**Kick-off: floating camera robot for sewage tunnels**

Drainage authorities have to film the lining of tunnels that they cannot shut down. Crews can't enter while the sewage flows. We will build a floating spherical camera robot that drifts through with the current and is caught downstream. We expect to make 5 a year.

What it must do:
- Pass a round access opening of 700 mm, stand no more than 500 mm high, and weigh no more than 20 kg.
- Float with its cameras above water, and right itself if it is rolled over.
- Hold its heading with at least 5 N m of turning effort. The current does the travelling.
- Carry the inspection team's two panoramic cameras. Each is 64 x 25 x 69 mm with a 1/4-20 tripod socket and USB Type-C, and together they weigh 0.33 kg.
- Keep the cameras level and on heading while the hull leans up to 30 degrees any way, rocks 20 degrees each way once a second, and makes any number of turns.
- Light the lining all round without glare in the picture, and sound the bed below the water.
- Run for one hour at an average of 180 W.
- Survive sewage, grit and air up to 40 C. The hull is to be IP68.
- Take a 300 N pull from the recovery line, and knocks of 3 g.
- Be charged and read out without opening the hull.

We are a small builder of field instruments. We have machining, sheet work, welding, printing, bench electronics and a test tank. Outside suppliers do forming, casting, moulding, rubber, coating, circuit boards and optics.

**Design reasoning**

## What the tunnel asks

A body that drifts with the water feels almost no flow past it. A fin would therefore have nothing to steer by, and heading needs power. Rocking 20° once a second peaks at 20 x 2π = 126°/s. In a 1/50 s exposure that smears the picture by 2.5°, which software can't remove afterwards, so the cameras must be held still mechanically.

The cameras' swing sets the hull's size. The outer one sweeps about 125 mm round a point 95 mm above the dome's centre. With roll and tilt both at 45°, its corner reaches about 205 mm from that centre. A 400 mm dome with a 4 mm wall has an inside radius of 196 mm and would be hit. I take 444 mm, with 218 mm inside.

## A heavy bowl under a clear lid

Two acrylic halves would give the clearest view, but the lower one would weigh about 1.5 kg and scrape on concrete. A 1.5 mm bowl of 316 stainless weighs about 3.7 kg before its flange, and that weight is low. Only the upper half is acrylic.

I budget 15 kg. My group estimates add up to 16.8 kg, so I float the heavier figure: it draws 182 mm. The whole sphere displaces 46 kg, so a ducked robot comes back up. With the centre of gravity an estimated 58 mm below the sphere's centre, the righting moment is 16.8 x 9.81 x 0.058 = 9.6 N m times the sine of the lean.

Three stainless plates on the bowl's floor add 1.1 kg of ballast, opposite the computer. Their radii grow from 78 to 100 mm with the bowl, and 9 mm stays free under the battery tray.

## One ring for joint, lamps and hands

A 600 mm ring of 5 mm aluminium lies between the halves. It fends off walls before the thrusters touch, carries the lamps, and has sixteen slots for hands and leads.

The bowl seals on a 5 mm O-ring squeezed to 3.8 mm. The dome seals on 4 mm EPDM squeezed to 3.1 mm. Steel sleeves and spacers set both gaps, so tightening can't crush the rubber. The dome's 8 mm holes leave 0.55 mm round the 6.9 mm sleeves. Acrylic outgrows aluminium by about 0.44 mm at the 236 mm bolt radius over 40 K.

Lamps inside the dome would reflect off it into the lenses. Eight therefore stand outside on the ring, facing up and out at 45°. Together they take 28 V x 2 A = 56 W, or 7 W each, which leaves through finned bodies and the ring.

## Stopping the spin

Two thrusters sit low on the bowl's flanks, 411 mm apart. At 15 N each, opposed, they give 15 x 0.411 = 6.2 N m. The motors are flooded: windings are coated, and the shaft runs in acetal bushes wetted by the water. A dry motor would need a shaft seal running in grit.

The thrusters lie 166 mm below the sphere's centre, so pushing together pitches the hull. The ring's edge meets the water at about 8°, where righting gives 1.3 N m, or 8 N of thrust. Explosion protection may bring the robot to 20 kg; it would then draw 203 mm and wet the ring at 4°. If what is added lies no higher than the sphere's centre, righting there gives at least 9.6 x sin 4° = 0.67 N m, or 4 N. The watchdog's cap on common thrust, still 8 N in the model, must therefore come down to 3 N, which leans the hull 3°. That costs no travel, since the current does it.

## Holding two cameras still

Three axes are stacked: pan, roll, tilt. Geared servos would bring backlash, so all three joints use the same direct-drive motor, 47 mm across and rated at 0.25 N m. Even if pan had to swing the whole 1.8 kg head through the rocking motion, at an 80 mm radius of gyration, it would need 0.0115 x 13.8 = 0.16 N m. At 360°/s the winding needs 7.2 V for current and 1 V for back-EMF, from a 14.8 V pack.

The roll axis slopes 35°, which puts its motor low behind the cameras. That costs range: 45° of roll levels a sideways lean of only asin(sin 45° x cos 35°) = 35°. Pins stop roll and tilt at 50°.

Two 6800 bearings sit 12 mm apart in each motor. At 3 g the head pulls 53 N. Even with all of it where roll and tilt cross, 152 mm above the pan pair, that is 8.0 N m, or about 700 N on the upper bearing. Its static rating is about 800 N. The pan and roll arms slide on their hubs for balancing, because an offset costs torque whenever the hull leans.

## Leads that may turn for ever

A cable loop would limit the turns, so pan has an 18-way slip ring. Eight ways supply roll and tilt, two carry the serial bus and eight carry two USB lines. Each supply pole uses two 2 A ways for a 3.3 A peak. Roll and tilt leads run through hollow shafts and covered grooves in the arms.

The 14.8 V, 20 Ah pack holds 296 Wh. Thruster leads leave by glands just above the waterline and are tied to the ducts, clear of the inlets. At 20 kg the glands would lie 14 mm under water, which their IP68 rating allows. The lamp lead is tied under the ring.

## Shapes for five a year

No piece justifies an injection mould. The bowl is spun. The dome is blown from 8 mm sheet; it thins to about 6 mm at the foot and 2.5 mm at the crown, and its flange is faced to 4 mm for the seal. Ring, clamp ring, ballast, straps and brackets are laser-cut; threads, seats and countersinks are machined after. Arms and lamp bodies are milled from 6061; motor bases, hubs and caps are turned. The hubs are 7075, because an M10 x 0.75 thread leaves only about 1 mm of wall over the 7 mm bore. Ducts and propellers are sintered PA12, which makes fork, struts and blades without tooling. The deck is routed laminate.

I buy the motor windings and rotors, bearings, slip ring, pack, computer, speed controllers, sonar, sockets and glands.

## Closing it up, and getting back in

1. Feet, brackets and ballast studs are welded to the bowl. Sonar, ballast and fittings follow.
2. The deck goes in with its pack, then the electronics from above.
3. The ring is built with open lamps. Their leads are soldered and tied before each lamp is potted and closed.
4. The ring is screwed down. The thrusters are bolted on and their leads taken in.
5. The gimbal is built on its plate, threaded as each arm is added, and mounted.
6. The dome closes with twelve M5 screws from below, and a sealant bead fills its gutter.

Sockets outside serve charging and data. Changing the pack means taking off the dome and lifting out the gimbal.

## Verdicts and weak spots

**Size:** met; 600 mm wide for the 700 mm opening, and 454 mm high against 500 mm.

**Mass:** open; 15 kg budgeted, 16.8 kg estimated without explosion protection, which must fit in the 3.2 kg left; to be weighed. At 20 kg the ring would still lie 21 mm above calm water, but only a 3 N cap on common thrust, not the present 8 N, allows for that.

**Floating and righting:** met by calculation, with the ring 42 mm above calm water; a roll-over is to be tested.

**Heading:** 6.2 N m by calculation; thrust is to be tested. Once common thrust is capped at 3 N, the hull leans 3° at most under it; the ring gets wet at 8°, or at 4° if the robot comes to 20 kg.

**Level picture:** range met, 35° sideways and 45° fore and aft against 30°. Speed is met: rocking asks 126 / cos 35° = 154°/s of the roll joint, which does 360°/s. Turns are met, since the slip ring sets them no limit. Dome clearance, estimated at 12 mm within 45° and 10 mm at the stops, and steadiness are to be tested.

**Cameras:** met; both are seated and wired. USB through the slip ring is to be tested.

**Light and sounding:** to be tested. I estimate 72 C at the lamps' acrylic windows in 40 C air. Extruded acrylic bears only about 70 C in lasting use, so the windows must change to polycarbonate or glass, or the lamps must take less power.

**Run time:** met; 296 / 180 = 1.6 hours. If every drive peaks at once the draw is almost 40 A, the pack's limit, so the speed controllers must be set to peak below 12 A each.

**IP68 and sewage:** to be tested. Steel screws in aluminium rely on insulating paste, and grit will wear the thruster bushes, whose life must be found before release. How hot the pack, computer and drives get inside the closed hull in 40 C air is still to be worked out.

**Recovery pull:** met, with about 120 MPa in the ring at 300 N, where 6061-T6 yields at about 240 MPa. The single lug hangs the robot about 70° over. It still passes the opening, but a level lift needs slings through the slots.

**Knocks:** to be tested. The pan bearings are calculated at about 700 N against 800 N.

**Charging and data:** charging is met; reading out the cameras depends on the USB test.

Ashore the robot would stand on its sonar face, so a cradle goes in the box: 80 mm of 250 mm sewer pipe with a padded upper edge. The bowl sits in it, with the sonar about 45 mm off the ground. The cradle isn't in the model yet. The gimbal has no brakes, and tying it for transport means taking off the dome; it needs a lock that can be worked with the dome on, which has yet to be designed. Protection against explosive gas is missed: nothing here is rated for it. The tunnel air must be checked first, but that check can't vouch for gas further down, where the robot drifts out of reach. Before any release for sewer work, all its electrics must be explosion-protected and certified for the zone that the drainage authority gives its tunnel. Still to be worked out are how the pack, drives, lamps and flooded thrusters are protected, how the acrylic dome is kept from building up a static charge, and what all this adds in mass, heat and cost. The model doesn't have this protection.

design.py (build123d, millimetres) builds the pieces and their assembly, and ends with product, the parts list, where each made piece names the folder of its shop programs. Its other words: bodies: what moves as one, the first standing still; joins: how the copies of a body hold; joints: a tree, each at 0 in the pose drawn; stops: copies that meet at the end of a range; cables: drawn only; order: each copy with the way it comes from, and how far; show: about six seconds of the product at work; yearly: how many are made in a year; spec: the ratings, loads, sizes and flows of such a product; drives: what moves each axis; tools: tool points with their payload; balances: it walks, flies, swims or balances. Part 1 of 4:

FILE: design.py
"""Floating spherical camera robot for sewage tunnels: steel bowl, acrylic dome, lamp ring, two thrusters, three-axis gimbal."""

import functools
import math

from build123d import *


def sin(degrees):
    return math.sin(math.radians(degrees))


def cos(degrees):
    return math.cos(math.radians(degrees))


def tan(degrees):
    return math.tan(math.radians(degrees))


def polar(radius, degrees):
    return radius * cos(degrees), radius * sin(degrees)


def corners(x, y):
    return [(-x, -y), (x, -y), (x, y), (-x, y)]


# ---------------------------------------------------------------- Threads (ISO 261) and clearance holes (ISO 273)
PITCH = {2: 0.4, 2.5: 0.45, 3: 0.5, 4: 0.7, 5: 0.8}
CLEAR = {2: 2.4, 2.5: 2.9, 3: 3.4, 4: 4.5, 5: 5.5}
LEAD_IN = 0.4
PRESS = 0.02
BOND = 0.04  # play of a bonded round seat

# ---------------------------------------------------------------- Hull
SHELL_R = 222  # bowl and dome, outside; also the height of the bowl's rim
FLANGE_R = 244
BOLT_R, BOLTS, BOLT_START = 236, 12, 11.25
DOME_BOLTS = [BOLT_START + k * 360 / BOLTS for k in range(BOLTS)]
BOWL_BOLTS = [a + 180 / BOLTS for a in DOME_BOLTS]
BOWL_T, BOWL_BEND, BOWL_EDGE = 1.5, 3, 0.3  # both edges of the trimmed rim are broken
BOWL_DEPTH, SONAR_HOLE = 217, 40.5  # to the flat that takes the sonar
DOME_T, DOME_BEND, DOME_HOLE = 4, 2, 8  # the flange is faced to +-0.1; wide holes let the acrylic expand
DOME_SHEET = 8  # blown, it thins from 6 at the foot to 2.5 at the crown; the wall is drawn at its mean
SEAL_R = 226  # inside of the dome's seal and pad
# The bowl seals on an O-ring 450 x 5 in a groove of the ring: 1.2 of squeeze, of which the spun flange's waves, cord and groove may take 0.55
BOWL_RING, BOWL_SEAL_GAP, BOWL_GROOVE_W, BOWL_GROOVE_DEPTH = (450, 5), 1.7, 6.2, 2.1
DOME_SEAL_T, DOME_SEAL_GAP = 4, 3.1  # as cut and as squeezed; seal and pad are of 40 Shore A, and greased
DOME_PAD_T, DOME_PAD_GAP = 1.5, 1.2
CLAMP_R, CLAMP_T, BEAD_R = 225, 6, 2.6
# Sleeves and spacers set the three gaps, so that the dome's screws are tightened metal to metal, to 2.5 N m
SLEEVE_SEAT, SLEEVE_PRESS, SLEEVE_D, SLEEVE_HOLE, SPACER_D, SEAL_PLAY = 7, 0.03, 6.9, 5.3, 9, 0.3
RING_R, RING_BORE_R, RING_T, RING_EDGE = 300, 212, 5, 0.4
RING_Z = SHELL_R + BOWL_SEAL_GAP
RING_TOP = RING_Z + RING_T
DOME_Z = RING_TOP + DOME_SEAL_GAP
CLAMP_Z = DOME_Z + DOME_T + DOME_PAD_GAP
SLOT_R, SLOT_L, SLOT_W, SLOT_ANGLE = 265, 40, 24, 15.5  # a slot on each side of each lamp
LUG_R, LUG_W, LUG_T, LUG_EYE, LUG_EYE_Z, LUG_EDGE = 260, 21, 8, 13, 27.5, 1
LUG_FOOT_W, LUG_FOOT_H, LUG_ROOT = 28, 7, 2.1
LUG_SCREW_X, LUG_THREAD = 7, 9

# Fittings in the bowl, all M10 in a row under the ring, above the waterline
FITTING_DROP, FITTING_HOLE = 8.5, 10.2
LAMP_GLAND = -90
THRUSTER_GLANDS = (0, 180)
SWITCH_AT, DATA_AT, CHARGING_AT, VALVE_AT = -15, 7.5, 187.5, 195
FITTINGS = [LAMP_GLAND, *THRUSTER_GLANDS, SWITCH_AT, DATA_AT, CHARGING_AT, VALVE_AT]
FITTING_D, FITTING_HEAD, FITTING_SHANK = 16, 5, 12
GLAND_L, GLAND_NECK_D, GLAND_NUT_Z, GLAND_NUT_AF, GLAND_NUT_L, GLAND_DOME_R, GLAND_MOUTH_D = 15, 12, 6, 15, 5.5, 3, 7.5
FITTING_RING, FITTING_GROOVE_R, FITTING_GROOVE = (10, 2), 7.5, 1.6
FITTING_SEAT = math.sqrt(SHELL_R**2 - FITTING_GROOVE_R**2)  # the head seats on the rim of its groove
SONAR_D, SONAR_STEM, SONAR_H, SONAR_RING, SONAR_GROOVE = 80, 40, 14, (60, 3), 2.3
SONAR_T = SHELL_R - BOWL_DEPTH

# ---------------------------------------------------------------- Lamps
LAMPS, LAMP_START = 8, -67.5
LAMP_ANGLES = [LAMP_START + k * 360 / LAMPS for k in range(LAMPS)]
LAMP_R = 248  # to the finned back
LAMP_W, LAMP_SLOPE, LAMP_CROWN, LAMP_LIP = 48, 45, 5, 0.5
LAMP_DEPTH = LAMP_CROWN + LAMP_W * cos(LAMP_SLOPE)
LAMP_H = LAMP_LIP + LAMP_W * sin(LAMP_SLOPE)
LAMP_FACE = Pos(0, -(LAMP_CROWN + LAMP_DEPTH) / 2, (LAMP_LIP + LAMP_H) / 2) * Rot(LAMP_SLOPE, 0, 0)
LAMP_SEAT, LAMP_TOE = 11, 4  # the seat lies on the ring; the toe reaches through it and takes the lower screws
LAMP_WINDOW_L, LAMP_WINDOW_PLAY = 32, 0.5  # the opening in the ring
FINS, FIN_PITCH, FIN_GAP, FIN_DEPTH, FIN_Z, FIN_L = 7, 5, 3, 3.5, 15.5, 17
FIN_FRAME = [(-19.5, 8.5), (-19.5, 28), (19.5, 28), (19.5, 8.5)]  # a seam round the finned block
FIN_FRAME_R, FIN_FRAME_DEPTH = 2.5, 1
GLASS_W, GLASS_R, GLASS_T, GLASS_PLAY = 39.4, 7, 2, 0.3
LAMP_GASKET_T, LAMP_GASKET_GAP = 3, 2.4  # squeezed by 0.3 to 0.9, with extruded glass of +-0.1 and rubber of +-0.2
LAMP_ROOM_W, LAMP_ROOM_R, LAMP_ROOM_DEPTH = 34, 3.5, 6.6
LED_BOARD_W, LED_BOARD_T, LED_SCREWS, LED_THREAD = 33, 1.6, corners(12.5, 12.5), 4
THERMAL_PAD_W, THERMAL_PAD_T, LED_HOLE = 33.6, 0.5, 2.2  # glass-reinforced, 1.5 W/m K, 4 kV: it parts the board's copper from the body
LED_NOTCH, LED_COLUMNS, LED_ROWS, LED_PITCH, LED_SHIFT = (4, 9), 4, 8, (4.3, 3.7), -0.5
LAMP_LEAD_Y, LAMP_LEAD_Z, LAMP_LEAD_HOLE = 2, -10, 9.5
LAMP_WELL, LAMP_WELL_R, LAMP_WELL_DEPTH = (7, 11), 3.2, 15
BEZEL_T, BEZEL_OPENING, BEZEL_SCREWS, BEZEL_THREAD = 2, 33, corners(20, 20), 4.8
WASHER_D, WASHER_BORE, WASHER_T = 7, 3.2, 0.5  # ISO 7089, M3
POTTING_L, POTTING_D = 11, 13
HEAT_PLATE_W, HEAT_PLATE_L, HEAT_PLATE_T, HEAT_PLATE_BACK = 96, 39, 2, 2
LAMP_SCREWS, LAMP_THREAD = [(-20, -5.5), (20, -5.5)], 7
TIE_SCREWS, HEAT_PLATE_SCREWS = [(-41.5, -30), (41.5, -30)], [(-35, -2), (35, -2)]
SADDLE_L, SADDLE_W, SADDLE_H, SADDLE_FLOOR, TIE_TUNNEL = 11, 9, 5.4, 1.2, (3.2, 3)
TIE_W, TIE_T, TIE_HEAD, TIE_HEAD_AT, TIE_HEAD_SLOPE = 2.5, 0.9, (4.4, 4, 2.4), (3.7, 2.1), 50
LEAD_D = 4  # lamp and thruster leads, in polyurethane jackets
SIGNAL_D, POWER_D, DRIVE_D, PHASE_D = 2, 2.6, 2.2, 1  # a drive's lead has two cores of AWG 24 and two of AWG 30

# ---------------------------------------------------------------- Thrusters: z to the bow, x to the hull's centre
THRUSTER_R, THRUSTER_DROP = 264.5, 39
DUCT_D, DUCT_BORE, DUCT_STERN, DUCT_BOW = 58, 53, -40, 32
KEEL_W, KEEL_L, KEEL_TOP, KEEL_BEVEL = 12, 52, 39.3, 1  # the bevelled fork clears the foot's weld up to a leg of 4
FOOT_T, FOOT_L, FOOT_X, FOOT_PLAY = 4, 48, 30.5, 0.3
FOOT_BOLTS = [(35, -15), (35, 15)]
SHROUD_D, SHROUD_T, SHROUD_L, SHROUD_STERN, SHROUD_X, SHROUD_FLAT, SHROUD_LEG = 70, 1.5, 70, -39, -4.5, 1.6, 40.5
POD_D, POD_HUB_Z, POD_HUB_L, POD_PILOT, STRUT_T = 28, 10, 10, 12, 2.4
POD_SCREWS, POD_THREAD, POD_LEAD_X, POD_LEAD_HOLE = [(0, -9.5), (0, 9.5)], 7, 9.7, 4.5
# The lead's jacket and its three joints with the winding are cast in resin, in a well of the base, so that no water gets between its cores
POD_WELL_W, POD_WELL_ARC, POD_WELL_DEPTH, POD_JACKET_L, POD_ENDS_HOLE, POD_ENDS_D = 6, 70, 9.5, 6, 2.5, 1.5
TONGUE_T, TONGUE_TIP = 8, 49  # the lead is tied to a tongue of the duct, which takes any pull and keeps it from the inlet
POD_FLANGE_Z, POD_PILOT_Z, POD_TUBE_D, POD_TUBE_Z, POD_SHOULDER_D = -1, 12, 9, -16.25, 11
NOSE_L, NOSE_SEAT, NOSE_POCKET_W = 20, 4, 5.2
BUSH_D, BUSH_L, BUSH_FLANGE, BUSH_T = 5.5, 4, 9.5, 0.75
POD_STATOR_D, POD_STATOR_Z, POD_STATOR_L, POD_TEETH, POD_POLES, POD_END_TURNS = 22, -15, 10, 9, 12, 1.6
BELL_Z, BELL_L, BELL_HUB = -22, 20, 4.9
SHAFT_D, SHAFT_FLAT, SHAFT_END, SHAFT_THREAD, PROP_PLAY = 3.98, 1.55, 18.5, 5.5, 0.1
JOURNAL_D, JOURNAL_Z = 3.93, BELL_Z + BELL_HUB  # 0.07 of play in the bushes, of which soaking takes 0.01
COLLAR_D, COLLAR_L = 8, 5
COLLAR_Z = POD_PILOT_Z + BUSH_T + 0.1
PROP_HUB_D, PROP_HUB_L, BLADES, BLADE_T, BLADE_START = 13, 12, 4, 1.5, -19
BLADE = [(5, 8, 50), (9, 11, 38), (13, 15, 29), (17, 17, 23), (20.5, 15, 19), (23, 11, 17), (24.8, 4, 16)]  # radius, chord, angle
PROP_Z = BELL_Z - PROP_HUB_L
SPINNER_L, SPINNER_TIP, SPINNER_THREAD = 11, 3, 6.5
WRENCH_HOLE_D, WRENCH_HOLE_DEPTH = 1.5, 2  # two holes, square to the cone, for the pin wrench that tightens the spinner

# ---------------------------------------------------------------- Deck and electronics
DECK_R, DECK_T, DECK_Z = 180, 4, 108
DECK_TOP = DECK_Z + DECK_T
DECK_BOLT_R, DECK_BOLTS = 170, (45, 135, 225, 315)
BRACKET_T, BRACKET_W, BRACKET_TOE, BRACKET_LEG, BRACKET_ANGLE, BRACKET_GAP = 4, 20, 9, 23, 62, 0.5
BATTERY, BATTERY_Z = (190, 76, 66), 44
TRAY_T, TRAY_L, TRAY_W, TRAY_FLANGE, TRAY_TAB, TRAY_PLAY = 1.5, 185, 76.5, 57, (50, 18), 0.25
TRAY_BOLTS, TRAY_NUT, TRAY_NUT_SHANK = corners(72, 50), (8.7, 2), (6.4, 1.5)
STRAP_W, STRAP_T, FOAM_T = 16, 3, 5
BATTERY_MAT = (180, 70, 2)
DECK_OPENING, FINGER_D = (198, 83), 26
DECK_NUT, DECK_NUT_SHANK, UNIT_FLANGE_T, UNIT_EAR = (5.6, 1.5), (4.2, 1.5), 2, 4  # each unit is screwed from above
STANDOFF_L, PARTITION_X = 20, 10
STANDOFFS = [(PARTITION_X + x, y) for x, y in corners(46, 63)]
PARTITION, PARTITION_T, PARTITION_HOLE, PARTITION_LEAD = (108, 142), 4, 13, (-7, 12.5)
GROMMET_D, GROMMET_BORE, GROMMET_LIP = 8, 5.5, 1.2
PARTITION_Z = DECK_TOP + STANDOFF_L
COMPUTER, COMPUTER_AT, COMPUTER_SCREWS = (120, 80, 36), (0, -115), corners(65, 33)
USB_XS, USB_Z = (-10, 10), 8
REGULATOR, REGULATOR_AT, REGULATOR_SCREWS = (56, 74, 26), (-141, 10), [(0, -42), (0, 42)]
ESC, ESC_AT, ESC_SCREWS = (26, 44, 12), [(98, 92), (-98, 92)], [(-17.5, 0), (17.5, 0)]
IMU, IMU_AT, IMU_SCREWS = (36, 36, 16), (135, -45), [(-22.5, 0), (22.5, 0)]
POWER_BOARD, POWER_BOARD_T, POWER_AT, POWER_SCREWS, POWER_LIFT = (120, 70), 1.6, (0, 112), corners(55, 30), 10
POWER_PLUGS = {"battery": (50, -12), "right thruster": (42, 26), "computer": (28, 26), "roll": (14, 27), "pan": (0, 27), "tilt": (-14, 27), "lamps": (-28, 26), "left thruster": (-42, 26),
               "switch": (-2, -29), "leak": (-14, -29), "link": (-28, -29), "right pulse": (-42, -29), "left pulse": (-53, -16), "lamp enable": (-53, -5)}
FUSE, FUSE_AT, FUSE_SCREWS = (26, 12, 22), (-120, -62), [(-17.5, 0), (17.5, 0)]
DIODE, DIODE_AT = (26, 12, 10), (-120, -80)
# A stack of plates on the bowl's floor lowers the centre of gravity; it lies opposite the computer, so that the hull floats level.
# The plates widen with the bowl and their screws are sunk, which leaves the tray 9 mm to spring down when the robot is set down hard
TRIM_INSIDE_R, TRIM_RS, TRIM_ARC, TRIM_AIM, TRIM_T = 30, (78, 90, 100), 150, 69, 5
TRIM_SCREWS, TRIM_SINK_D = [polar(40, a) for a in (-55, 0, 55)], 11.2  # ISO 10642, M5
TRIM_POST, TRIM_POST_FLANGE, TRIM_THREAD = (7.1, 10), (9, 1), 6  # ISO 13918 IT, M5
ROD_STUD = 6
ANTENNA_AT, ANTENNA_H, PROBE_AT, PROBE_H = (-3, 160), 112, (22, 160), 87
DECK_WAY_AT, DECK_WAY_D = (135, 20), 24

# ---------------------------------------------------------------- Gimbal motor: z from the base's back to the hub's face
MOTOR_D, MOTOR_L = 47, 26
BEARING_BORE, BEARING_D, BEARING_W = 10, 19, 5  # 6800
BEARING_SEAT = BEARING_D - 0.015  # N7
BEARING_ZS = (0, 12)
BASE_T, BASE_SPIGOT_D, BASE_SPIGOT_L, BASE_RELIEF, BASE_LAND = 5, 28, 6.5, 1, 6
BASE_TUBE_D, BASE_TUBE_L, BASE_SHOULDER_D, BASE_WAIST_D, BASE_MOUTH_D = 22, 20.5, 24, 17, 20
BASE_SCREWS, BASE_LEAD, BASE_LEAD_HOLE = [polar(17, a) for a in (45, 135, 225, 315)], (0, 17), 4
# The end turns stand 1.2 over a recess of the base; the three leads and their joints lie in a pocket round their hole, 3.2 under the winding
BASE_RECESS_D, BASE_RECESS_Z, BASE_POCKET_W, BASE_POCKET_ARC, BASE_POCKET_Z = 41, 4, 6, 44, 2
STATOR_D, STATOR_Z, STATOR_L, STATOR_TEETH, END_TURNS = 38.4, 7.5, 10, 24, 2.3
ROTOR_Z, ROTOR_BORE, ROTOR_POLES, AIR_GAP = 5.5, 43.4, 22, 0.4
HUB_T, HUB_RIM, HUB_SHOULDER_D, HUB_BORE, HUB_PILOT_D, HUB_PILOT_L = 5, 2.5, 12, 7, 12, 2
HUB_SEAT_L = HUB_PILOT_L + 0.5
HUB_SLOT_W, HUB_SLOT_DEPTH = 3, 1.8  # across the pilot: the pan hub drives the slip ring by it
LINER_D, LINER_BORE = 7.14, 6.35  # PTFE tube 9/32 x 1/4 inch, a push fit
LEAD_SLEEVE_D, LEAD_SLEEVE_BORE, LEAD_SLEEVE_L, HEAD_LEAD_HOLE = 4.2, 3, 6.5, 4.5  # round the stator's leads
HUB_SCREWS, HUB_THREAD_L, HUB_PITCH = corners(17, 6.5), 3.2, 0.75
MAGNET_D, MAGNET_BORE, MAGNET_L = 14, 9, 2.5
DRIVER_D, DRIVER_T, DRIVER_HOLE, DRIVER_SCREWS, DRIVER_THREAD = 38, 1.2, 7.5, [(-12, 0), (12, 0)], 4.5
DRIVER_NOTCH_R, DRIVER_NOTCH_W, DRIVER_FLAT_R = 15.5, 9, 11.5  # a notch for the stator's leads, and a flat for those of the arm
SUPPLY_PLUG_AT, STATOR_PLUG_AT, PLUG_PITCH, PLUG_H = (-8.8, -7.4), (-1, 10.7), 1.7, 1.8  # on the board; both plugs are pressed in from above
HEAD_T, HEAD_FLOOR, HEAD_BORE, HEAD_ROOM_D, CAP_SEAT_D, CAP_SEAT_L, PILOT_PLAY = 12, 4, 40, 39.4, 41, 2.5, 0.05
PRY_D, PRY_Z = 3, CAP_SEAT_L + 1 - HEAD_T  # a blade through this hole lifts the cap
UNDERCUT_D, UNDERCUT_T, UNDERCUT_AT = 20, 4.5, 17  # joins a head to its arm's cable way
ROLL_CAP, TILT_CAP = (47, 26, 9), (41, 33, 3)  # rim, crown, height
CAP_WALL, CAP_PLAY = 1.5, 0.08

# ---------------------------------------------------------------- Gimbal links
PAN_Z, TILT_Z, ROLL_SLOPE = 193, 327, 35
GIMBAL_X = 14  # from the pan axis, which is the hull's, to where roll and tilt cross
ROLL_REACH, TILT_REACH = 99, 44  # from where roll and tilt cross to each hub's face
# Hard stops of roll and tilt: a pin in the hub runs in a notch of the base's tube; the controller keeps 5 degrees off them
SWING, PIN_R, PIN_D, PIN_L, NOTCH_W, NOTCH_DEPTH = 50, 10.25, 3, 8, 4, 3
PIN_HOLES = [polar(PIN_R, a) for a in (0, 180 - ROLL_SLOPE)]  # the roll hub takes its pin in the first, the tilt hub in the second
PAN_SLIDE, ROLL_SLIDE = 3, 2.5  # each way: the arms slide on their hubs to balance the head
PAN_WEIGHT, PAN_WEIGHT_X, PAN_WEIGHT_SCREWS, PAN_WEIGHT_THREAD = (20, 48, 40), 23, [(0, -6), (0, 6)], 8  # under the toe, against the roll motor
CONNECTOR_Z = PARTITION_Z + PARTITION_T
CONNECTOR_H = PAN_Z - MOTOR_L - CONNECTOR_Z
CONNECTOR_FLANGE_D, CONNECTOR_FLANGE_T, CONNECTOR_SCREWS = 70, 4, [polar(29, a) for a in (45, 135, 225, 315)]
SLIP_D, SLIP_L, SLIP_TAIL, SLIP_FLANGE, SLIP_SCREWS, SLIP_NOSE = 12.4, 17, 11, (28, 2), [(-10, 0), (10, 0)], 14
SLIP_ROTOR_D, SLIP_FLATS, SLIP_FLATS_L = 5, 4, 8
# A forked tube turns the rotor by its flats; it floats in the pan shaft, and so takes up what the rotor is off the axis
COUPLING_END, COUPLING_FORK_L, COUPLING_PLAY, COUPLING_LUGS_D, COUPLING_SIDES = -5, 6, 0.15, 11, {1: 2, -1: 4.5}
WAY_W, WAY_DEPTH, COVER_W, COVER_T, COVER_PLAY = 5.5, 15.5, 7, 0.8, 0.1  # cable ways and their covers
PAN_ARM_W, PAN_ARM_T, PAN_LEG_T, PAN_LEG_SLOPE, PAN_KNEE_X, PAN_TOE_X, PAN_EDGE = 26, 10, 12, 50, -60, 29, 1.5
PAN_NECK, PAN_NECK_R, PAN_KNEE_R = (26, 35), 4.5, 8  # under the roll axis: where the neck leaves the head and meets the leg
PAN_CLAMP, PAN_CLAMP_R, PAN_CLAMP_GAP, PAN_CLAMP_SINK = (32, 44, 13), 8, 0.3, 1.8
ROLL_ARM_W, ROLL_ARM_T, ROLL_ARM_END, ROLL_ARM_R, ROLL_EDGE, ROLL_BLEND = 23, 12, 26, 6.5, 1.5, 4.5
ROLL_GROOVE, ROLL_WAY_START = (21, 9), 23
CABLE_HOLE, LEAD_BUSH_BORE = 8, 6
TILT_ARM_W, TILT_ARM_T, TILT_ARM_TOP, TILT_ARM_L, TILT_ARM_FOOT_R, TILT_EDGE = 26, 12, 23, 71, 4, 2
TILT_WAY_DEPTH, TILT_WAY = 7, (10, 60)
GYRO, GYRO_DROP, GYRO_SCREWS, GYRO_THREAD = (41, 13, 12), 65, [(-8, 0), (8, 0)], 5
SHELF_W, SHELF_T, SHELF_Z, SHELF_COLLAR_H, SHELF_WALL, SHELF_PLAY, SHELF_RIB = 40, 10, 288, 15, 5, 0.1, (3, 2)
LEVER_Z = 8  # over the shelf's underside
PLATE, PLATE_X, PLATE_Y, PLATE_LIP, PLATE_BEVEL = (110, 36, 9), -16, 12, (5, 2), 1
PLATE_SCREWS, PLATE_SLIDE, PLATE_SLOT = [(0, -8), (0, 8)], (-0.5, 7.5), (-40, 30, 9)
PLATE_SEAM, PLATE_SEAM_Z, SAFETY_SCREW = (0.6, 1), 6, (-43, -13)  # a seam along each side; a screw's head stops a loosened adapter
PLATE_Z = SHELF_Z + SHELF_T
STOP_AT, STOP, STOP_LEVER = (-65.5, -5), (11, 22, 6), (13, 7, 2.5)
ADAPTER_Z = PLATE_Z + PLATE[2]
ADAPTER_X, ADAPTER_Y, ADAPTER_H, ADAPTER_R = (-22, 33), (-22, 33), 27, 2
ADAPTER_SCREWS = [(-17.5, 13), (27.5, 13), (27.5, -13)]
RISER, RISER_LIP = (29, 30, 36), 2
BACK_X, BACK_Y, BACK_H = (-16, 24), 43, 32
ADAPTER_ROOM_X, ADAPTER_ROOM_Y, ADAPTER_ROOM_H, ADAPTER_ROOM_R = (-11, 19), (-18, 33.5), 25, 4.5
CAMERA, CAMERA_R, LENS_D, LENS_H, LENS_AT = (64, 25, 69), 5, 30, 7.5, (15, 53)
CAMERA_BUTTON, CAMERA_DOOR, CAMERA_SEAM = (13, 9, 0.6), (17, 52), 0.5
USB_SHELL, USB_PLAY, USB_BODY, USB_TAIL, CAMERA_USB_Z = (8.25, 2.4, 6.5), 0.05, (18, 6.5, 7), 12, 24  # USB Type-C, through the door
LEAD_CLIP, LEAD_CLIP_Y, LEAD_CLIP_WALL = (8, 10, 4), -8, 1
CAMERA_PLAY, FLAT_CAMERA_AT = 0.2, (0, 20)
TRIPOD_D, TRIPOD_L, TRIPOD_HOLE, TRIPOD_GRIP, TRIPOD_BORE, KEY_HOLE = 6.35, 12.7, 6.8, 7.5, 11, 7  # 1/4-20 UNC, ISO 1222


# ================================================================ Features that several pieces share
UP, DOWN = (Align.CENTER, Align.CENTER, Align.MIN), (Align.CENTER, Align.CENTER, Align.MAX)
FLIP = Rot(180, 0, 0)


def half_section(points):
    """A closed outline of (radius, z), to be turned about z."""
    with BuildSketch(Plane.XZ) as section:
        Polygon(*points, align=None)
    return section.sketch


def near(builder, *points):
    return [builder.vertices().sort_by_distance((*p, 0))[0] for p in points]


def band(points, radius, width, round_ends=False):
    """A strip of even width along a line with rounded corners: a bent sheet's section, or a cable way."""
    with BuildSketch() as strip:
        with BuildLine():
            FilletPolyline(*points, radius=radius) if len(points) > 2 else Line(*points)
        trace(line_width=width)
        if round_ends:
            with Locations(points[0], points[-1]):
                Circle(width / 2)
    return strip.sketch


def slotted(d, slide):
    """A hole drawn out so far each way along x."""
    with BuildSketch() as slot:
        SlotCenterToCenter(2 * slide, d) if slide else Circle(d / 2)
    return slot.sketch


def curved_slot(radius, middle, arc, width):
    """A slot round the origin; arc is the angle between the centres of its ends."""
    with BuildSketch() as slot:
        with BuildLine() as line:
            CenterArc((0, 0), radius, middle - arc / 2, arc)
        SlotArc(line.line.edge(), width)
    return slot.sketch


def tapped_hole(d, depth):
    """A blind thread at its major diameter, over the rest of its core hole."""
    Cylinder(d / 2, depth, align=DOWN, mode=Mode.SUBTRACT)
    Cylinder((d - PITCH[d]) / 2, depth + 2 * PITCH[d], align=DOWN, mode=Mode.SUBTRACT)


def through_holes(points, d):
    with Locations(*points):
        Cylinder(d / 2, 200, mode=Mode.SUBTRACT)


def on_bolt_circle(angles):
    return [polar(BOLT_R, a) for a in angles]


# ================================================================ Hull
def fitting_place(azimuth):
    """z points out of the bowl, from the underside of a fitting's head."""
    return Rot(0, 0, azimuth) * Rot(0, 90 + FITTING_DROP, 0) * Pos(0, 0, FITTING_SEAT)


def make_bowl():
    with BuildPart() as bowl:
        with BuildSketch(Plane.XZ) as wall:
            Circle(SHELL_R)
            Rectangle(FLANGE_R, BOWL_T, align=(Align.MIN, Align.MAX))
            Rectangle(FLANGE_R, BOWL_DEPTH, align=(Align.MIN, Align.MAX), mode=Mode.INTERSECT)
            with BuildSketch(mode=Mode.SUBTRACT):
                Circle(SHELL_R - BOWL_T)
                Rectangle(2 * SHELL_R, 2 * (BOWL_DEPTH - BOWL_T), mode=Mode.INTERSECT)
            fillet(near(wall, (SHELL_R, -BOWL_T)), BOWL_BEND)
            fillet(near(wall, (SHELL_R - BOWL_T, 0)), BOWL_BEND + BOWL_T)
            chamfer(near(wall, (FLANGE_R, 0), (FLANGE_R, -BOWL_T)), BOWL_EDGE)
        revolve(axis=Axis.Z)
        through_holes([(0, 0, -BOWL_DEPTH)], SONAR_HOLE)
        through_holes(on_bolt_circle(DOME_BOLTS), CLEAR[5])
        through_holes(on_bolt_circle(BOWL_BOLTS), CLEAR[4])
        with Locations(*map(fitting_place, FITTINGS)):
            Cylinder(FITTING_HOLE / 2, 4 * BOWL_T, mode=Mode.SUBTRACT)
    return bowl.part


def make_dome():
    with BuildPart() as dome:
        with BuildSketch(Plane.XZ) as wall:
            Circle(SHELL_R)
            Rectangle(FLANGE_R, DOME_T, align=Align.MIN)
            Rectangle(FLANGE_R, FLANGE_R, align=Align.MIN, mode=Mode.INTERSECT)
            Circle(SHELL_R - DOME_T, mode=Mode.SUBTRACT)
            fillet(near(wall, (SHELL_R, DOME_T)), DOME_BEND)
            fillet(near(wall, (SHELL_R - DOME_T, 0)), DOME_BEND + DOME_T)
        revolve(axis=Axis.Z)
        through_holes(on_bolt_circle(DOME_BOLTS), DOME_HOLE)
    return dome.part


def flange_ring(inside_r, thickness, *holes):
    """holes: pairs of angles and diameter."""
    with BuildPart() as ring:
        with BuildSketch():
            Circle(FLANGE_R)
            Circle(inside_r, mode=Mode.SUBTRACT)
        extrude(amount=thickness)
        for angles, d in holes:
            through_holes(on_bolt_circle(angles), d)
    return ring.part


def make_dome_seal():
    return flange_ring(SEAL_R, DOME_SEAL_T, (DOME_BOLTS, SLEEVE_D + SEAL_PLAY))


def make_dome_pad():
    return flange_ring(SEAL_R, DOME_PAD_T, (DOME_BOLTS, SLEEVE_D + SEAL_PLAY))


def make_clamp_ring():
    with BuildPart() as ring:
        add(flange_ring(CLAMP_R, CLAMP_T))
        chamfer(ring.edges().group_by(Axis.Z)[-1], RING_EDGE)
        through_holes(on_bolt_circle(DOME_BOLTS), 5)
    return ring.part


SLEEVE_TOP, SLEEVE_SEAT_R = CLAMP_Z - RING_Z, (SLEEVE_SEAT + SLEEVE_PRESS) / 2
SLEEVE_OUTLINE = [(SLEEVE_D / 2 - 0.1, SLEEVE_TOP), (SLEEVE_D / 2, SLEEVE_TOP - 0.3), (SLEEVE_D / 2, RING_T), (SLEEVE_SEAT_R, RING_T - LEAD_IN), (SLEEVE_SEAT_R, 0),
                  (SPACER_D / 2, 0), (SPACER_D / 2, -BOWL_SEAL_GAP)]


def make_dome_sleeve():
    """Pressed into the ring from below. The bowl stops on its collar and the clamp ring on its end; seals and dome are laid over it."""
    with BuildPart() as sleeve:
        revolve(half_section([(SLEEVE_HOLE / 2, SLEEVE_TOP), *SLEEVE_OUTLINE, (SLEEVE_HOLE / 2, -BOWL_SEAL_GAP)]), Axis.Z)
    return sleeve.part


def make_seal_spacer():
    return tube(SPACER_D, CLEAR[4], BOWL_SEAL_GAP)


def make_dome_bead():
    """Sealant shuts the gutter between the dome and its clamp ring."""
    top = CLAMP_Z + CLAMP_T - DOME_Z
    with BuildPart() as bead:
        with BuildSketch(Plane.XZ):
            with Locations(((SHELL_R + CLAMP_R) / 2, top)):
                Circle(BEAD_R)
            with Locations((CLAMP_R, top)):
                Rectangle(CLAMP_T, CLAMP_T, align=(Align.MIN, Align.MAX), mode=Mode.SUBTRACT)
            Circle(SHELL_R, mode=Mode.SUBTRACT)
        revolve(axis=Axis.Z)
    return bead.part


def lamp_place(azimuth):
    """On the ring's underside, at the middle of a lamp's back; y points to the hull's axis."""
    return Rot(0, 0, azimuth + 90) * Pos(0, -LAMP_R)


RING_TIE_HOLES, RING_LAMP_HOLES = ([tuple((lamp_place(a) * Pos(*p)).position)[:2] for a in LAMP_ANGLES for p in screws] for screws in (TIE_SCREWS + HEAT_PLATE_SCREWS, LAMP_SCREWS))
RING_LUG_HOLES = [(LUG_R - LUG_SCREW_X, 0), (LUG_R + LUG_SCREW_X, 0)]


def ring_outline():
    """The edges that hands and leads meet."""
    with BuildSketch() as outline:
        Circle(RING_R)
        Circle(RING_BORE_R, mode=Mode.SUBTRACT)
        for side in (-1, 1):
            with PolarLocations(SLOT_R, LAMPS, LAMP_START + side * SLOT_ANGLE):
                SlotOverall(SLOT_L, SLOT_W, rotation=90, mode=Mode.SUBTRACT)
    return outline.sketch


def lamp_windows():
    with BuildSketch() as windows:
        with PolarLocations(LAMP_R + LAMP_SEAT - LAMP_WINDOW_PLAY + LAMP_WINDOW_L / 2, LAMPS, LAMP_START):
            RectangleRounded(LAMP_WINDOW_L, LAMP_W + 2 * LAMP_WINDOW_PLAY, 1)
    return windows.sketch


def seal_groove():
    """The O-ring sits on its inner wall, where the water presses it."""
    with BuildSketch() as groove:
        Circle(BOWL_RING[0] / 2 + BOWL_GROOVE_W)
        Circle(BOWL_RING[0] / 2, mode=Mode.SUBTRACT)
    return groove.sketch


def make_ring():
    with BuildPart() as ring:
        extrude(ring_outline(), RING_T)
        chamfer(ring.edges().filter_by(Plane.XY), RING_EDGE)
        extrude(lamp_windows(), RING_T, mode=Mode.SUBTRACT)
        extrude(seal_groove(), BOWL_GROOVE_DEPTH, mode=Mode.SUBTRACT)
        through_holes(on_bolt_circle(DOME_BOLTS), SLEEVE_SEAT)
        through_holes(on_bolt_circle(BOWL_BOLTS), 4)
        through_holes(RING_TIE_HOLES, 3)
        through_holes(RING_LAMP_HOLES, CLEAR[3])
        through_holes(RING_LUG_HOLES, CLEAR[4])
    return ring.part


def lug_outline():
    with BuildSketch() as outline:
        Rectangle(LUG_FOOT_W, LUG_FOOT_H, align=(Align.CENTER, Align.MIN))
        Rectangle(LUG_W, LUG_EYE_Z, align=(Align.CENTER, Align.MIN))
        with Locations((0, LUG_EYE_Z)):
            Circle(LUG_W / 2)
        fillet(near(outline, (-LUG_W / 2, LUG_FOOT_H), (LUG_W / 2, LUG_FOOT_H)), LUG_ROOT)
        with Locations((0, LUG_EYE_Z)):
            Circle(LUG_EYE / 2, mode=Mode.SUBTRACT)
    return outline.sketch


def make_lifting_lug():
    with BuildPart() as lug:
        extrude(lug_outline(), LUG_T / 2, both=True)
        fillet(lug.edges().filter_by(Plane.XY), LUG_EDGE)
        with Locations(*[Pos(x, 0) * Rot(90, 0, 0) for x in (-LUG_SCREW_X, LUG_SCREW_X)]):
            tapped_hole(4, LUG_THREAD)
    return lug.part


# ================================================================ Lamp
LAMP_LEAD = LAMP_FACE * Pos(LAMP_W / 2, LAMP_LEAD_Y, LAMP_LEAD_Z) * Rot(0, 90, 0)
LAMP_WALL = (LAMP_W - LAMP_ROOM_W) / 2
FIN_PLACES = [((k - (FINS - 1) / 2) * FIN_PITCH, FIN_Z) for k in range(FINS)]


def glass_outline(play=0.0):
    with BuildSketch() as outline:
        RectangleRounded(GLASS_W + 2 * play, GLASS_W + 2 * play, GLASS_R + play)
    return outline.sketch


def make_lamp_body():
    with BuildPart() as body:
        with BuildSketch(Plane.YZ):
            Polygon((0, RING_T), (0, LAMP_H), (-LAMP_CROWN, LAMP_H), (-LAMP_DEPTH, LAMP_LIP), (-LAMP_DEPTH, -LAMP_TOE), (-LAMP_SEAT, -LAMP_TOE), (-LAMP_SEAT, RING_T), align=None)
        extrude(amount=LAMP_W / 2, both=True)
        extrude(LAMP_FACE * glass_outline(GLASS_PLAY), -(GLASS_T + LAMP_GASKET_GAP), mode=Mode.SUBTRACT)
        with BuildSketch(Plane(LAMP_FACE)):
            RectangleRounded(LAMP_ROOM_W, LAMP_ROOM_W, LAMP_ROOM_R)
        extrude(amount=-LAMP_ROOM_DEPTH, mode=Mode.SUBTRACT)
        with BuildSketch(Plane(LAMP_FACE)):  # the leads come up beside the board
            with Locations(((LAMP_ROOM_W - LAMP_WELL[0]) / 2, LAMP_LEAD_Y)):
                RectangleRounded(*LAMP_WELL, LAMP_WELL_R)
        extrude(amount=-LAMP_WELL_DEPTH, mode=Mode.SUBTRACT)
        with Locations(LAMP_LEAD):
            Cylinder(LAMP_LEAD_HOLE / 2, LAMP_WALL + 2, align=DOWN, mode=Mode.SUBTRACT)
        with BuildSketch(Plane.XZ):  # cooling fins
            with Locations(*FIN_PLACES):
                SlotOverall(FIN_L, FIN_GAP, rotation=90)
        extrude(amount=FIN_DEPTH, mode=Mode.SUBTRACT)
        extrude(Plane.XZ * band(FIN_FRAME, FIN_FRAME_R, FIN_GAP, True), FIN_FRAME_DEPTH, dir=(0, -1, 0), mode=Mode.SUBTRACT)
        with Locations(*[LAMP_FACE * Pos(*p) for p in BEZEL_SCREWS]):
            tapped_hole(3, BEZEL_THREAD)
        with Locations(*[LAMP_FACE * Pos(*p, -LAMP_ROOM_DEPTH) for p in LED_SCREWS]):
            tapped_hole(2, LED_THREAD)
        with Locations(*[Pos(*p, RING_T) * FLIP for p in LAMP_SCREWS]):
            tapped_hole(3, LAMP_THREAD)
    return body.part


def make_led_board():
    with BuildPart() as board:
        with BuildSketch():
            RectangleRounded(LED_BOARD_W, LED_BOARD_W, LAMP_ROOM_R)
            with Locations((LED_BOARD_W / 2, LAMP_LEAD_Y)):
                RectangleRounded(2 * LED_NOTCH[0], LED_NOTCH[1], 1.5, mode=Mode.SUBTRACT)
        extrude(amount=LED_BOARD_T)
        through_holes(LED_SCREWS, LED_HOLE)
    return board.part


def make_thermal_pad():
    with BuildPart() as pad:
        with BuildSketch():
            RectangleRounded(THERMAL_PAD_W, THERMAL_PAD_W, LAMP_ROOM_R)
            with Locations((THERMAL_PAD_W / 2, LAMP_LEAD_Y)):
                RectangleRounded(2 * LED_NOTCH[0], LED_NOTCH[1], 1.5, mode=Mode.SUBTRACT)
        extrude(amount=THERMAL_PAD_T)
        through_holes(LED_SCREWS, LED_HOLE)
    return pad.part


def make_lamp_gasket():
    with BuildPart() as gasket:
        with BuildSketch():
            add(glass_outline())
            RectangleRounded(LAMP_ROOM_W, LAMP_ROOM_W, GLASS_R - 2.5, mode=Mode.SUBTRACT)
        extrude(amount=LAMP_GASKET_T)
    return gasket.part


def make_lamp_glass():
    with BuildPart() as glass:
        extrude(glass_outline(), GLASS_T)
    return glass.part


def make_lamp_bezel():
    with BuildPart() as bezel:
        with BuildSketch():
            RectangleRounded(LAMP_W, LAMP_W, 1)
            RectangleRounded(BEZEL_OPENING, BEZEL_OPENING, 1, mode=Mode.SUBTRACT)
        extrude(amount=BEZEL_T)
        through_holes(BEZEL_SCREWS, CLEAR[3])
    return bezel.part


def make_heat_plate():
    with BuildPart() as plate:
        with BuildSketch() as outline:
            with Locations((0, HEAT_PLATE_BACK)):
                Rectangle(HEAT_PLATE_W, HEAT_PLATE_L, align=(Align.CENTER, Align.MAX))
            with Locations((0, -LAMP_SEAT + LAMP_WINDOW_PLAY)):
                Rectangle(LAMP_W + 4 * LAMP_WINDOW_PLAY, HEAT_PLATE_L, align=(Align.CENTER, Align.MAX), mode=Mode.SUBTRACT)
            fillet(outline.vertices(), 2)
        extrude(amount=HEAT_PLATE_T)
        through_holes(LAMP_SCREWS + TIE_SCREWS + HEAT_PLATE_SCREWS, CLEAR[3])
    return plate.part


def make_lamp_potting():
    hole = LAMP_LEAD_HOLE / 2
    with BuildPart() as potting:
        revolve(half_section([(0, -LAMP_WALL), (hole, -LAMP_WALL), (hole, 0), (POTTING_D / 2, 0), (POTTING_D / 2 - 0.8, 2.5), (hole, POTTING_L), (0, POTTING_L)]), Axis.Z)
        with BuildSketch():  # the sealant closes round the leads; their way is left open
            SlotOverall(2 * LEAD_D + 0.4, LEAD_D + 0.4, rotation=90 - LAMP_SLOPE)
        extrude(amount=POTTING_L, both=True, mode=Mode.SUBTRACT)
    return potting.part


def make_tie_saddle():
    with BuildPart() as saddle:
        Box(SADDLE_L, SADDLE_W, SADDLE_H, align=UP)
        fillet(saddle.edges().filter_by(Axis.Z), 1.5)
        with Locations((0, 0, SADDLE_FLOOR)):
            Box(TIE_TUNNEL[0], SADDLE_W, TIE_TUNNEL[1], align=UP, mode=Mode.SUBTRACT)
            Cylinder(3, SADDLE_H, align=UP, mode=Mode.SUBTRACT)
        through_holes([(0, 0)], CLEAR[3])
    return saddle.part


def make_cable_tie():
    bridge = [(side * (SADDLE_W / 2 - 0.2), SADDLE_H - 0.6) for side in (-1, 1)]
    with BuildPart() as tie:
        with BuildSketch(Plane.YZ):
            for strap, mode in ((TIE_T, Mode.ADD), (0, Mode.SUBTRACT)):
                with BuildSketch(mode=mode):
                    with Locations(*bridge):
                        Circle(0.65 + strap)
                    with Locations((0, SADDLE_H + LEAD_D / 2)):
                        Circle(LEAD_D / 2 + strap)
                    make_hull()
        extrude(amount=TIE_W / 2, both=True)
        with Locations(Pos(0, TIE_HEAD_AT[0], SADDLE_H + TIE_HEAD_AT[1]) * Rot(-TIE_HEAD_SLOPE, 0, 0)):  # its locking head
            Box(*TIE_HEAD, align=UP)
    return tie.part


# ================================================================ Thruster
KEEL_ROOT = DUCT_BORE / 2 + 1
POD_HUB_TOP = POD_HUB_Z + POD_HUB_L
TONGUE = Pos(DUCT_BORE / 2 + 0.5 + TONGUE_T / 2, 0, TONGUE_TIP - SADDLE_H)  # its tip is shaped like a tie saddle
SHROUD_MID_R, SHROUD_BEND_R = (SHROUD_D - SHROUD_T) / 2, 1.5 * SHROUD_T
SHROUD_OPEN = math.degrees(  # half the angle that the roll leaves open for the neck
    math.asin((KEEL_W / 2 + 2 * SHROUD_T) / math.hypot(SHROUD_MID_R + SHROUD_BEND_R, SHROUD_FLAT)) + math.atan2(SHROUD_FLAT, SHROUD_MID_R + SHROUD_BEND_R))
SHROUD_NECK_X = SHROUD_X + (SHROUD_MID_R + SHROUD_BEND_R) * cos(SHROUD_OPEN) + SHROUD_FLAT * sin(SHROUD_OPEN)


def foot_bolt_holes(d):
    with Locations(*[Pos(x, 0, z) * Rot(90, 0, 0) for x, z in FOOT_BOLTS]):
        Cylinder(d / 2, 2 * KEEL_W, mode=Mode.SUBTRACT)


def make_thruster_foot():
    with BuildPart() as foot:
        with BuildSketch():
            with Locations((FOOT_X, 0)):
                RectangleRounded(30, FOOT_L, 2, align=(Align.MIN, Align.CENTER))
            with Locations((THRUSTER_R, 0)):
                Circle(SHELL_R, mode=Mode.SUBTRACT)
        extrude(amount=FOOT_T)
        through_holes(FOOT_BOLTS, CLEAR[3])
    return foot.part


def make_shroud():
    leg_y = (KEEL_W + SHROUD_T) / 2
    with BuildPart() as shroud:
        with BuildSketch(Plane.XY.offset(SHROUD_STERN)):
            with BuildLine() as middle:
                leg = Line((SHROUD_LEG, leg_y), (SHROUD_NECK_X, leg_y))
                neck = JernArc(leg @ 1, leg % 1, SHROUD_BEND_R, SHROUD_OPEN - 90)
                flat = Line(neck @ 1, neck @ 1 + (neck % 1) * SHROUD_FLAT)
                JernArc(flat @ 1, flat % 1, SHROUD_MID_R, 180 - SHROUD_OPEN)
                mirror(middle.line, Plane.XZ)
            trace(line_width=SHROUD_T)
        extrude(amount=SHROUD_L, dir=(0, 0, 1))
        foot_bolt_holes(CLEAR[3])
    return shroud.part


def make_duct():
    with BuildPart() as duct:
        with BuildSketch(Plane.XZ) as wall:
            with Locations((DUCT_BORE / 2, DUCT_STERN)):
                Rectangle((DUCT_D - DUCT_BORE) / 2, DUCT_BOW - DUCT_STERN, align=Align.MIN)
            fillet(wall.vertices(), 1.1)
        revolve(axis=Axis.Z)
        with BuildSketch(Plane.XY.offset(POD_HUB_Z)):  # motor hub on four struts
            Circle(POD_D / 2)
            for angle in (45, 135):
                Rectangle(2 * KEEL_ROOT, STRUT_T, rotation=angle)
            Circle(POD_PILOT / 2 + 0.15, mode=Mode.SUBTRACT)
        extrude(amount=POD_HUB_L)
        with BuildSketch(Plane.XZ):  # forked keel, which straddles the foot
            Polygon((KEEL_ROOT, DUCT_STERN + 2), (KEEL_TOP, -KEEL_L / 2), (KEEL_TOP, KEEL_L / 2), (KEEL_ROOT, DUCT_BOW - 2), align=None)
        extrude(amount=KEEL_W / 2, both=True)
        with BuildSketch(Plane(TONGUE).offset(SADDLE_H)):
            RectangleRounded(TONGUE_T, SADDLE_W, 1.5)
        extrude(amount=KEEL_L / 2 - TONGUE_TIP)
        with Locations(TONGUE * Pos(0, 0, SADDLE_FLOOR)):
            Box(TIE_TUNNEL[0], SADDLE_W, TIE_TUNNEL[1], align=UP, mode=Mode.SUBTRACT)
        with Locations((FOOT_X - 0.5, 0, 0)):
            Box(KEEL_W, FOOT_T + FOOT_PLAY, FOOT_L + 6, align=(Align.MIN, Align.CENTER, Align.CENTER), mode=Mode.SUBTRACT)
        with Locations((TONGUE.position.X + TONGUE_T / 2, 0, 0)):  # at the bow the fork runs out flush with the tongue's back
            Box(KEEL_W, FOOT_T + FOOT_PLAY, DUCT_BOW, align=(Align.MIN, Align.CENTER, Align.MIN), mode=Mode.SUBTRACT)
        with BuildSketch():  # room for the weld
            cheek = (FOOT_T + FOOT_PLAY) / 2
            Polygon((KEEL_TOP - KEEL_BEVEL, -cheek), (KEEL_TOP, -cheek - KEEL_BEVEL), (KEEL_TOP, cheek + KEEL_BEVEL), (KEEL_TOP - KEEL_BEVEL, cheek), align=None)
        extrude(amount=KEEL_L, both=True, mode=Mode.SUBTRACT)
        foot_bolt_holes(CLEAR[3])
        through_holes(POD_SCREWS, CLEAR[2.5])
        through_holes([(POD_LEAD_X, 0)], POD_LEAD_HOLE)
    return duct.part


def make_nose_cone():
    with BuildPart() as cone:
        with BuildSketch(Plane.XZ):
            Ellipse(POD_D / 2, NOSE_L)
            Rectangle(POD_D, NOSE_L, align=Align.MIN, mode=Mode.INTERSECT)
        revolve(axis=Axis.Z)
        Cone(POD_PILOT / 2 - 0.5, 0, POD_PILOT / 2 + 1, align=UP, mode=Mode.SUBTRACT)
        through_holes(POD_SCREWS, CLEAR[2.5])
        through_holes([(POD_LEAD_X, 0)], POD_LEAD_HOLE)
        with BuildSketch(Plane.XY.offset(NOSE_SEAT)):  # the pockets of the screws' heads and of the lead are open outward
            with Locations(*[(x, y + math.copysign(POD_D / 4, y)) for x, y in POD_SCREWS]):
                SlotCenterToCenter(POD_D / 2, NOSE_POCKET_W, rotation=90)
            with Locations((POD_LEAD_X + POD_D / 4, 0)):
                SlotCenterToCenter(POD_D / 2, POD_LEAD_HOLE)
        extrude(amount=NOSE_L, mode=Mode.SUBTRACT)
    return cone.part


POD_BASE_TUBE = [((POD_TUBE_D - BOND) / 2 - LEAD_IN, POD_TUBE_Z), ((POD_TUBE_D - BOND) / 2, POD_TUBE_Z + LEAD_IN), ((POD_TUBE_D - BOND) / 2, POD_STATOR_Z + POD_STATOR_L),
                 (POD_SHOULDER_D / 2, POD_STATOR_Z + POD_STATOR_L), (POD_SHOULDER_D / 2, POD_FLANGE_Z), (POD_D / 2 - LEAD_IN, POD_FLANGE_Z), (POD_D / 2, POD_FLANGE_Z + LEAD_IN)]

POD_BASE_PILOT = [(POD_PILOT / 2 - LEAD_IN, POD_PILOT_Z), (POD_PILOT / 2, POD_PILOT_Z - LEAD_IN), (POD_PILOT / 2, POD_HUB_Z), (POD_D / 2 - LEAD_IN, POD_HUB_Z), (POD_D / 2, POD_HUB_Z - LEAD_IN)]


def pod_well():
    return curved_slot(POD_LEAD_X, 0, POD_WELL_ARC, POD_WELL_W)


def make_thruster_base():
    bore = BUSH_D / 2
    with BuildPart() as base:
        revolve(half_section([(bore, POD_TUBE_Z + 0.3), (bore + 0.3, POD_TUBE_Z), *POD_BASE_TUBE, *POD_BASE_PILOT[::-1], (bore + 0.3, POD_PILOT_Z), (bore, POD_PILOT_Z - 0.3)]), Axis.Z)
        with Locations(*[(*p, POD_HUB_Z) for p in POD_SCREWS]):
            tapped_hole(2.5, POD_THREAD)
        extrude(Pos(0, 0, POD_HUB_Z) * pod_well(), POD_WELL_DEPTH, dir=(0, 0, -1), mode=Mode.SUBTRACT)
        through_holes([(POD_LEAD_X, 0)], POD_ENDS_HOLE)
    return base.part


def make_thruster_potting():
    with BuildPart() as potting:
        extrude(Pos(0, 0, POD_HUB_Z) * pod_well(), POD_WELL_DEPTH, dir=(0, 0, -1))
        with Locations((POD_LEAD_X, 0, POD_HUB_Z)):
            Cylinder(POD_ENDS_HOLE / 2, POD_HUB_Z - POD_FLANGE_Z, align=DOWN)
            Cylinder(LEAD_D / 2, POD_JACKET_L, align=DOWN, mode=Mode.SUBTRACT)  # filled by the jacket
        through_holes([(POD_LEAD_X, 0)], POD_ENDS_D)  # filled by the winding's enamelled ends
    return potting.part


SHAFT_OUTLINE = [(1.1, PROP_Z - SHAFT_THREAD), (1.5, PROP_Z - SHAFT_THREAD + LEAD_IN), (1.5, PROP_Z + 1.5), (SHAFT_D / 2, PROP_Z + 2),
                 (SHAFT_D / 2, JOURNAL_Z - 0.2), (JOURNAL_D / 2, JOURNAL_Z), (JOURNAL_D / 2, SHAFT_END - LEAD_IN), (JOURNAL_D / 2 - LEAD_IN, SHAFT_END)]


def make_propeller_shaft():
    with BuildPart() as shaft:
        revolve(half_section([(0, PROP_Z - SHAFT_THREAD), *SHAFT_OUTLINE, (0, SHAFT_END)]), Axis.Z)
        for z, length in ((PROP_Z + 1, PROP_HUB_L - 1), (COLLAR_Z + 0.5, COLLAR_L - 1)):  # flats for the propeller and the set screw
            with Locations((SHAFT_FLAT, 0, z)):
                Box(SHAFT_D, SHAFT_D, length, align=(Align.MIN, Align.CENTER, Align.MIN), mode=Mode.SUBTRACT)
    return shaft.part


def propeller(hand):
    with BuildPart() as blade:
        for radius, chord, angle in BLADE:
            with BuildSketch(Plane.YZ.offset(radius)):
                with Locations((0, PROP_HUB_L / 2)):
                    RectangleRounded(chord, BLADE_T, 0.45 * BLADE_T, rotation=hand * angle)
        loft()
    with BuildPart() as prop:
        Cylinder(PROP_HUB_D / 2, PROP_HUB_L, align=UP)
        with PolarLocations(0, BLADES, hand * BLADE_START):
            add(blade.part)
        with BuildSketch():  # D-shaped bore
            Circle(SHAFT_D / 2 + PROP_PLAY)
            with Locations((SHAFT_FLAT + PROP_PLAY, 0)):
                Rectangle(SHAFT_D, SHAFT_D, align=(Align.MIN, Align.CENTER), mode=Mode.SUBTRACT)
        extrude(amount=PROP_HUB_L, mode=Mode.SUBTRACT)
    return prop.part


def make_right_propeller():
    return propeller(1)


def make_left_propeller():
    return propeller(-1)


SPINNER_OUTLINE = [(SPINNER_TIP / 2, SPINNER_L), (PROP_HUB_D / 2 - 2.5, SPINNER_L - 3), (PROP_HUB_D / 2 - 0.5, 2), (PROP_HUB_D / 2 - 0.5, 0)]


def wrench_places():
    """Opposite each other, halfway up the spinner's flank; z points out of it."""
    (top_r, top_z), (foot_r, foot_z) = SPINNER_OUTLINE[1:3]
    slope = math.degrees(math.atan2(foot_r - top_r, top_z - foot_z))
    return [Rot(0, 0, a) * Pos((top_r + foot_r) / 2, 0, (top_z + foot_z) / 2) * Rot(0, 90 - slope, 0) for a in (0, 180)]


def make_spinner():
    with BuildPart() as spinner:
        revolve(half_section([(0, SPINNER_L), *SPINNER_OUTLINE, (0, 0)]), Axis.Z)
        with Locations(FLIP):
            tapped_hole(3, SPINNER_THREAD)
        with Locations(*wrench_places()):
            Hole(WRENCH_HOLE_D / 2, WRENCH_HOLE_DEPTH)
    return spinner.part


def wound_stator(outside, bore, length, teeth, end_turns):
    with BuildPart() as stator:
        with BuildSketch():
            Circle(outside / 2)
            Circle(bore / 2, mode=Mode.SUBTRACT)
            with PolarLocations(outside / 2, teeth, 180 / teeth):
                Rectangle(2, 1.2, mode=Mode.SUBTRACT)
        extrude(amount=length)
        with BuildSketch(Plane.XY.offset(-end_turns)):  # one coil on each tooth
            with PolarLocations((outside + bore) / 4 + 0.2, teeth):
                Rectangle((outside - bore) / 2 - 3, 0.8 * math.pi * (bore + 3) / teeth)
        extrude(amount=length + 2 * end_turns)
    return stator.part


def magnets(stator_d, iron_d, poles):
    with BuildSketch() as ring:
        Circle(iron_d / 2)
        Circle(stator_d / 2 + AIR_GAP, mode=Mode.SUBTRACT)
        with PolarLocations(iron_d / 2, poles):
            Rectangle(iron_d - stator_d, 1, mode=Mode.SUBTRACT)
    return ring.sketch


def make_thruster_stator():
    return wound_stator(POD_STATOR_D, POD_TUBE_D, POD_STATOR_L, POD_TEETH, POD_END_TURNS)


def make_thruster_rotor():
    bore, iron = (SHAFT_D - PRESS) / 2, POD_D / 2 - 1
    with BuildPart() as rotor:
        revolve(half_section([(bore, 0), (POD_D / 2 - 4, 0), (POD_D / 2, 3), (POD_D / 2, BELL_L), (iron, BELL_L), (iron, 4), (4, 4), (4, BELL_HUB), (bore, BELL_HUB)]), Axis.Z)
        extrude(Pos(0, 0, POD_STATOR_Z - BELL_Z) * magnets(POD_STATOR_D, 2 * iron, POD_POLES), POD_STATOR_L)
    return rotor.part


def make_thruster_bush():
    with BuildPart() as bush:
        revolve(half_section([(2, BUSH_T), (BUSH_FLANGE / 2, BUSH_T), (BUSH_FLANGE / 2, 0), (BUSH_D / 2, 0), (BUSH_D / 2, BUSH_T - BUSH_L + 0.5), (BUSH_D / 2 - 0.3, BUSH_T - BUSH_L), (2, BUSH_T - BUSH_L)]), Axis.Z)
    return bush.part


def make_shaft_collar():
    with BuildPart() as collar:
        Cylinder(COLLAR_D / 2, COLLAR_L, align=UP)
        through_holes([(0, 0)], 4.02)
        with Locations(Pos(0, 0, COLLAR_L / 2) * Rot(0, 90, 0)):
            Cylinder(1.5, COLLAR_D, align=UP, mode=Mode.SUBTRACT)
    return collar.part


# ================================================================ Deck
BRACKET_HEEL = (SHELL_R - BOWL_T - BRACKET_GAP - BRACKET_T / 2 - (SHELL_R - DECK_Z + BRACKET_T / 2) * cos(BRACKET_ANGLE)) / sin(BRACKET_ANGLE) - DECK_BOLT_R
BRACKET_LINE = [(-BRACKET_TOE, -BRACKET_T / 2), (BRACKET_HEEL, -BRACKET_T / 2), (BRACKET_HEEL + BRACKET_LEG * cos(BRACKET_ANGLE), -BRACKET_T / 2 + BRACKET_LEG * sin(BRACKET_ANGLE))]
TRAY_Z = BATTERY_Z - BATTERY_MAT[2] - TRAY_T
TRAY_H = DECK_TOP - TRAY_Z
TRAY_TAB_X = BATTERY[0] / 2 + TRAY_PLAY + TRAY_T / 2


def shifted(at, points):
    return [(at[0] + x, at[1] + y) for x, y in points]


UNIT_SCREWS = [p for at, screws in ((COMPUTER_AT, COMPUTER_SCREWS), (REGULATOR_AT, REGULATOR_SCREWS), (ESC_AT[0], ESC_SCREWS), (ESC_AT[1], ESC_SCREWS), (IMU_AT, IMU_SCREWS),
                                    (FUSE_AT, FUSE_SCREWS), (DIODE_AT, FUSE_SCREWS)) for p in shifted(at, screws)]
DECK_NUTS, BOARD_POSTS = [*UNIT_SCREWS, ANTENNA_AT, PROBE_AT], shifted(POWER_AT, POWER_SCREWS)
DECK_FEET = [polar(DECK_BOLT_R, a) for a in DECK_BOLTS]
DECK_HOLES = {CLEAR[3]: BOARD_POSTS, DECK_NUT_SHANK[0]: DECK_NUTS, CLEAR[4]: STANDOFFS + DECK_FEET, TRAY_NUT_SHANK[0]: TRAY_BOLTS}


def make_deck_bracket():
    with BuildPart() as bracket:
        extrude(Plane.XZ * band(BRACKET_LINE, 1.5 * BRACKET_T, BRACKET_T), BRACKET_W / 2, both=True)
        through_holes([(0, 0)], 4)
    return bracket.part


def make_deck():
    with BuildPart() as deck:
        with BuildSketch():
            Circle(DECK_R)
            RectangleRounded(*DECK_OPENING, 4, mode=Mode.SUBTRACT)
            SlotCenterToCenter(DECK_OPENING[0], FINGER_D, mode=Mode.SUBTRACT)  # a finger reaches each end of the pack
        extrude(amount=DECK_T)
        through_holes([DECK_WAY_AT], DECK_WAY_D)
        for d, spots in DECK_HOLES.items():
            through_holes(spots, d)
    return deck.part


def trim_outline(outside):
    with BuildSketch() as outline:
        Circle(outside)
        Circle(TRIM_INSIDE_R, mode=Mode.SUBTRACT)
        Polygon((0, 0), *[polar(2 * outside, a) for a in (-TRIM_ARC / 2, 0, TRIM_ARC / 2)], align=None, mode=Mode.INTERSECT)
        fillet(near(outline, *[polar(r, side * TRIM_ARC / 2) for r in (TRIM_INSIDE_R, outside) for side in (-1, 1)]), 3)
    return outline.sketch


def trim_plate(outside):
    with BuildPart() as weight:
        extrude(trim_outline(outside), TRIM_T)
        through_holes(TRIM_SCREWS, CLEAR[5])
    return weight.part


def make_trim_weight():
    return trim_plate(TRIM_RS[0])


def make_middle_trim_weight():
    return trim_plate(TRIM_RS[1])
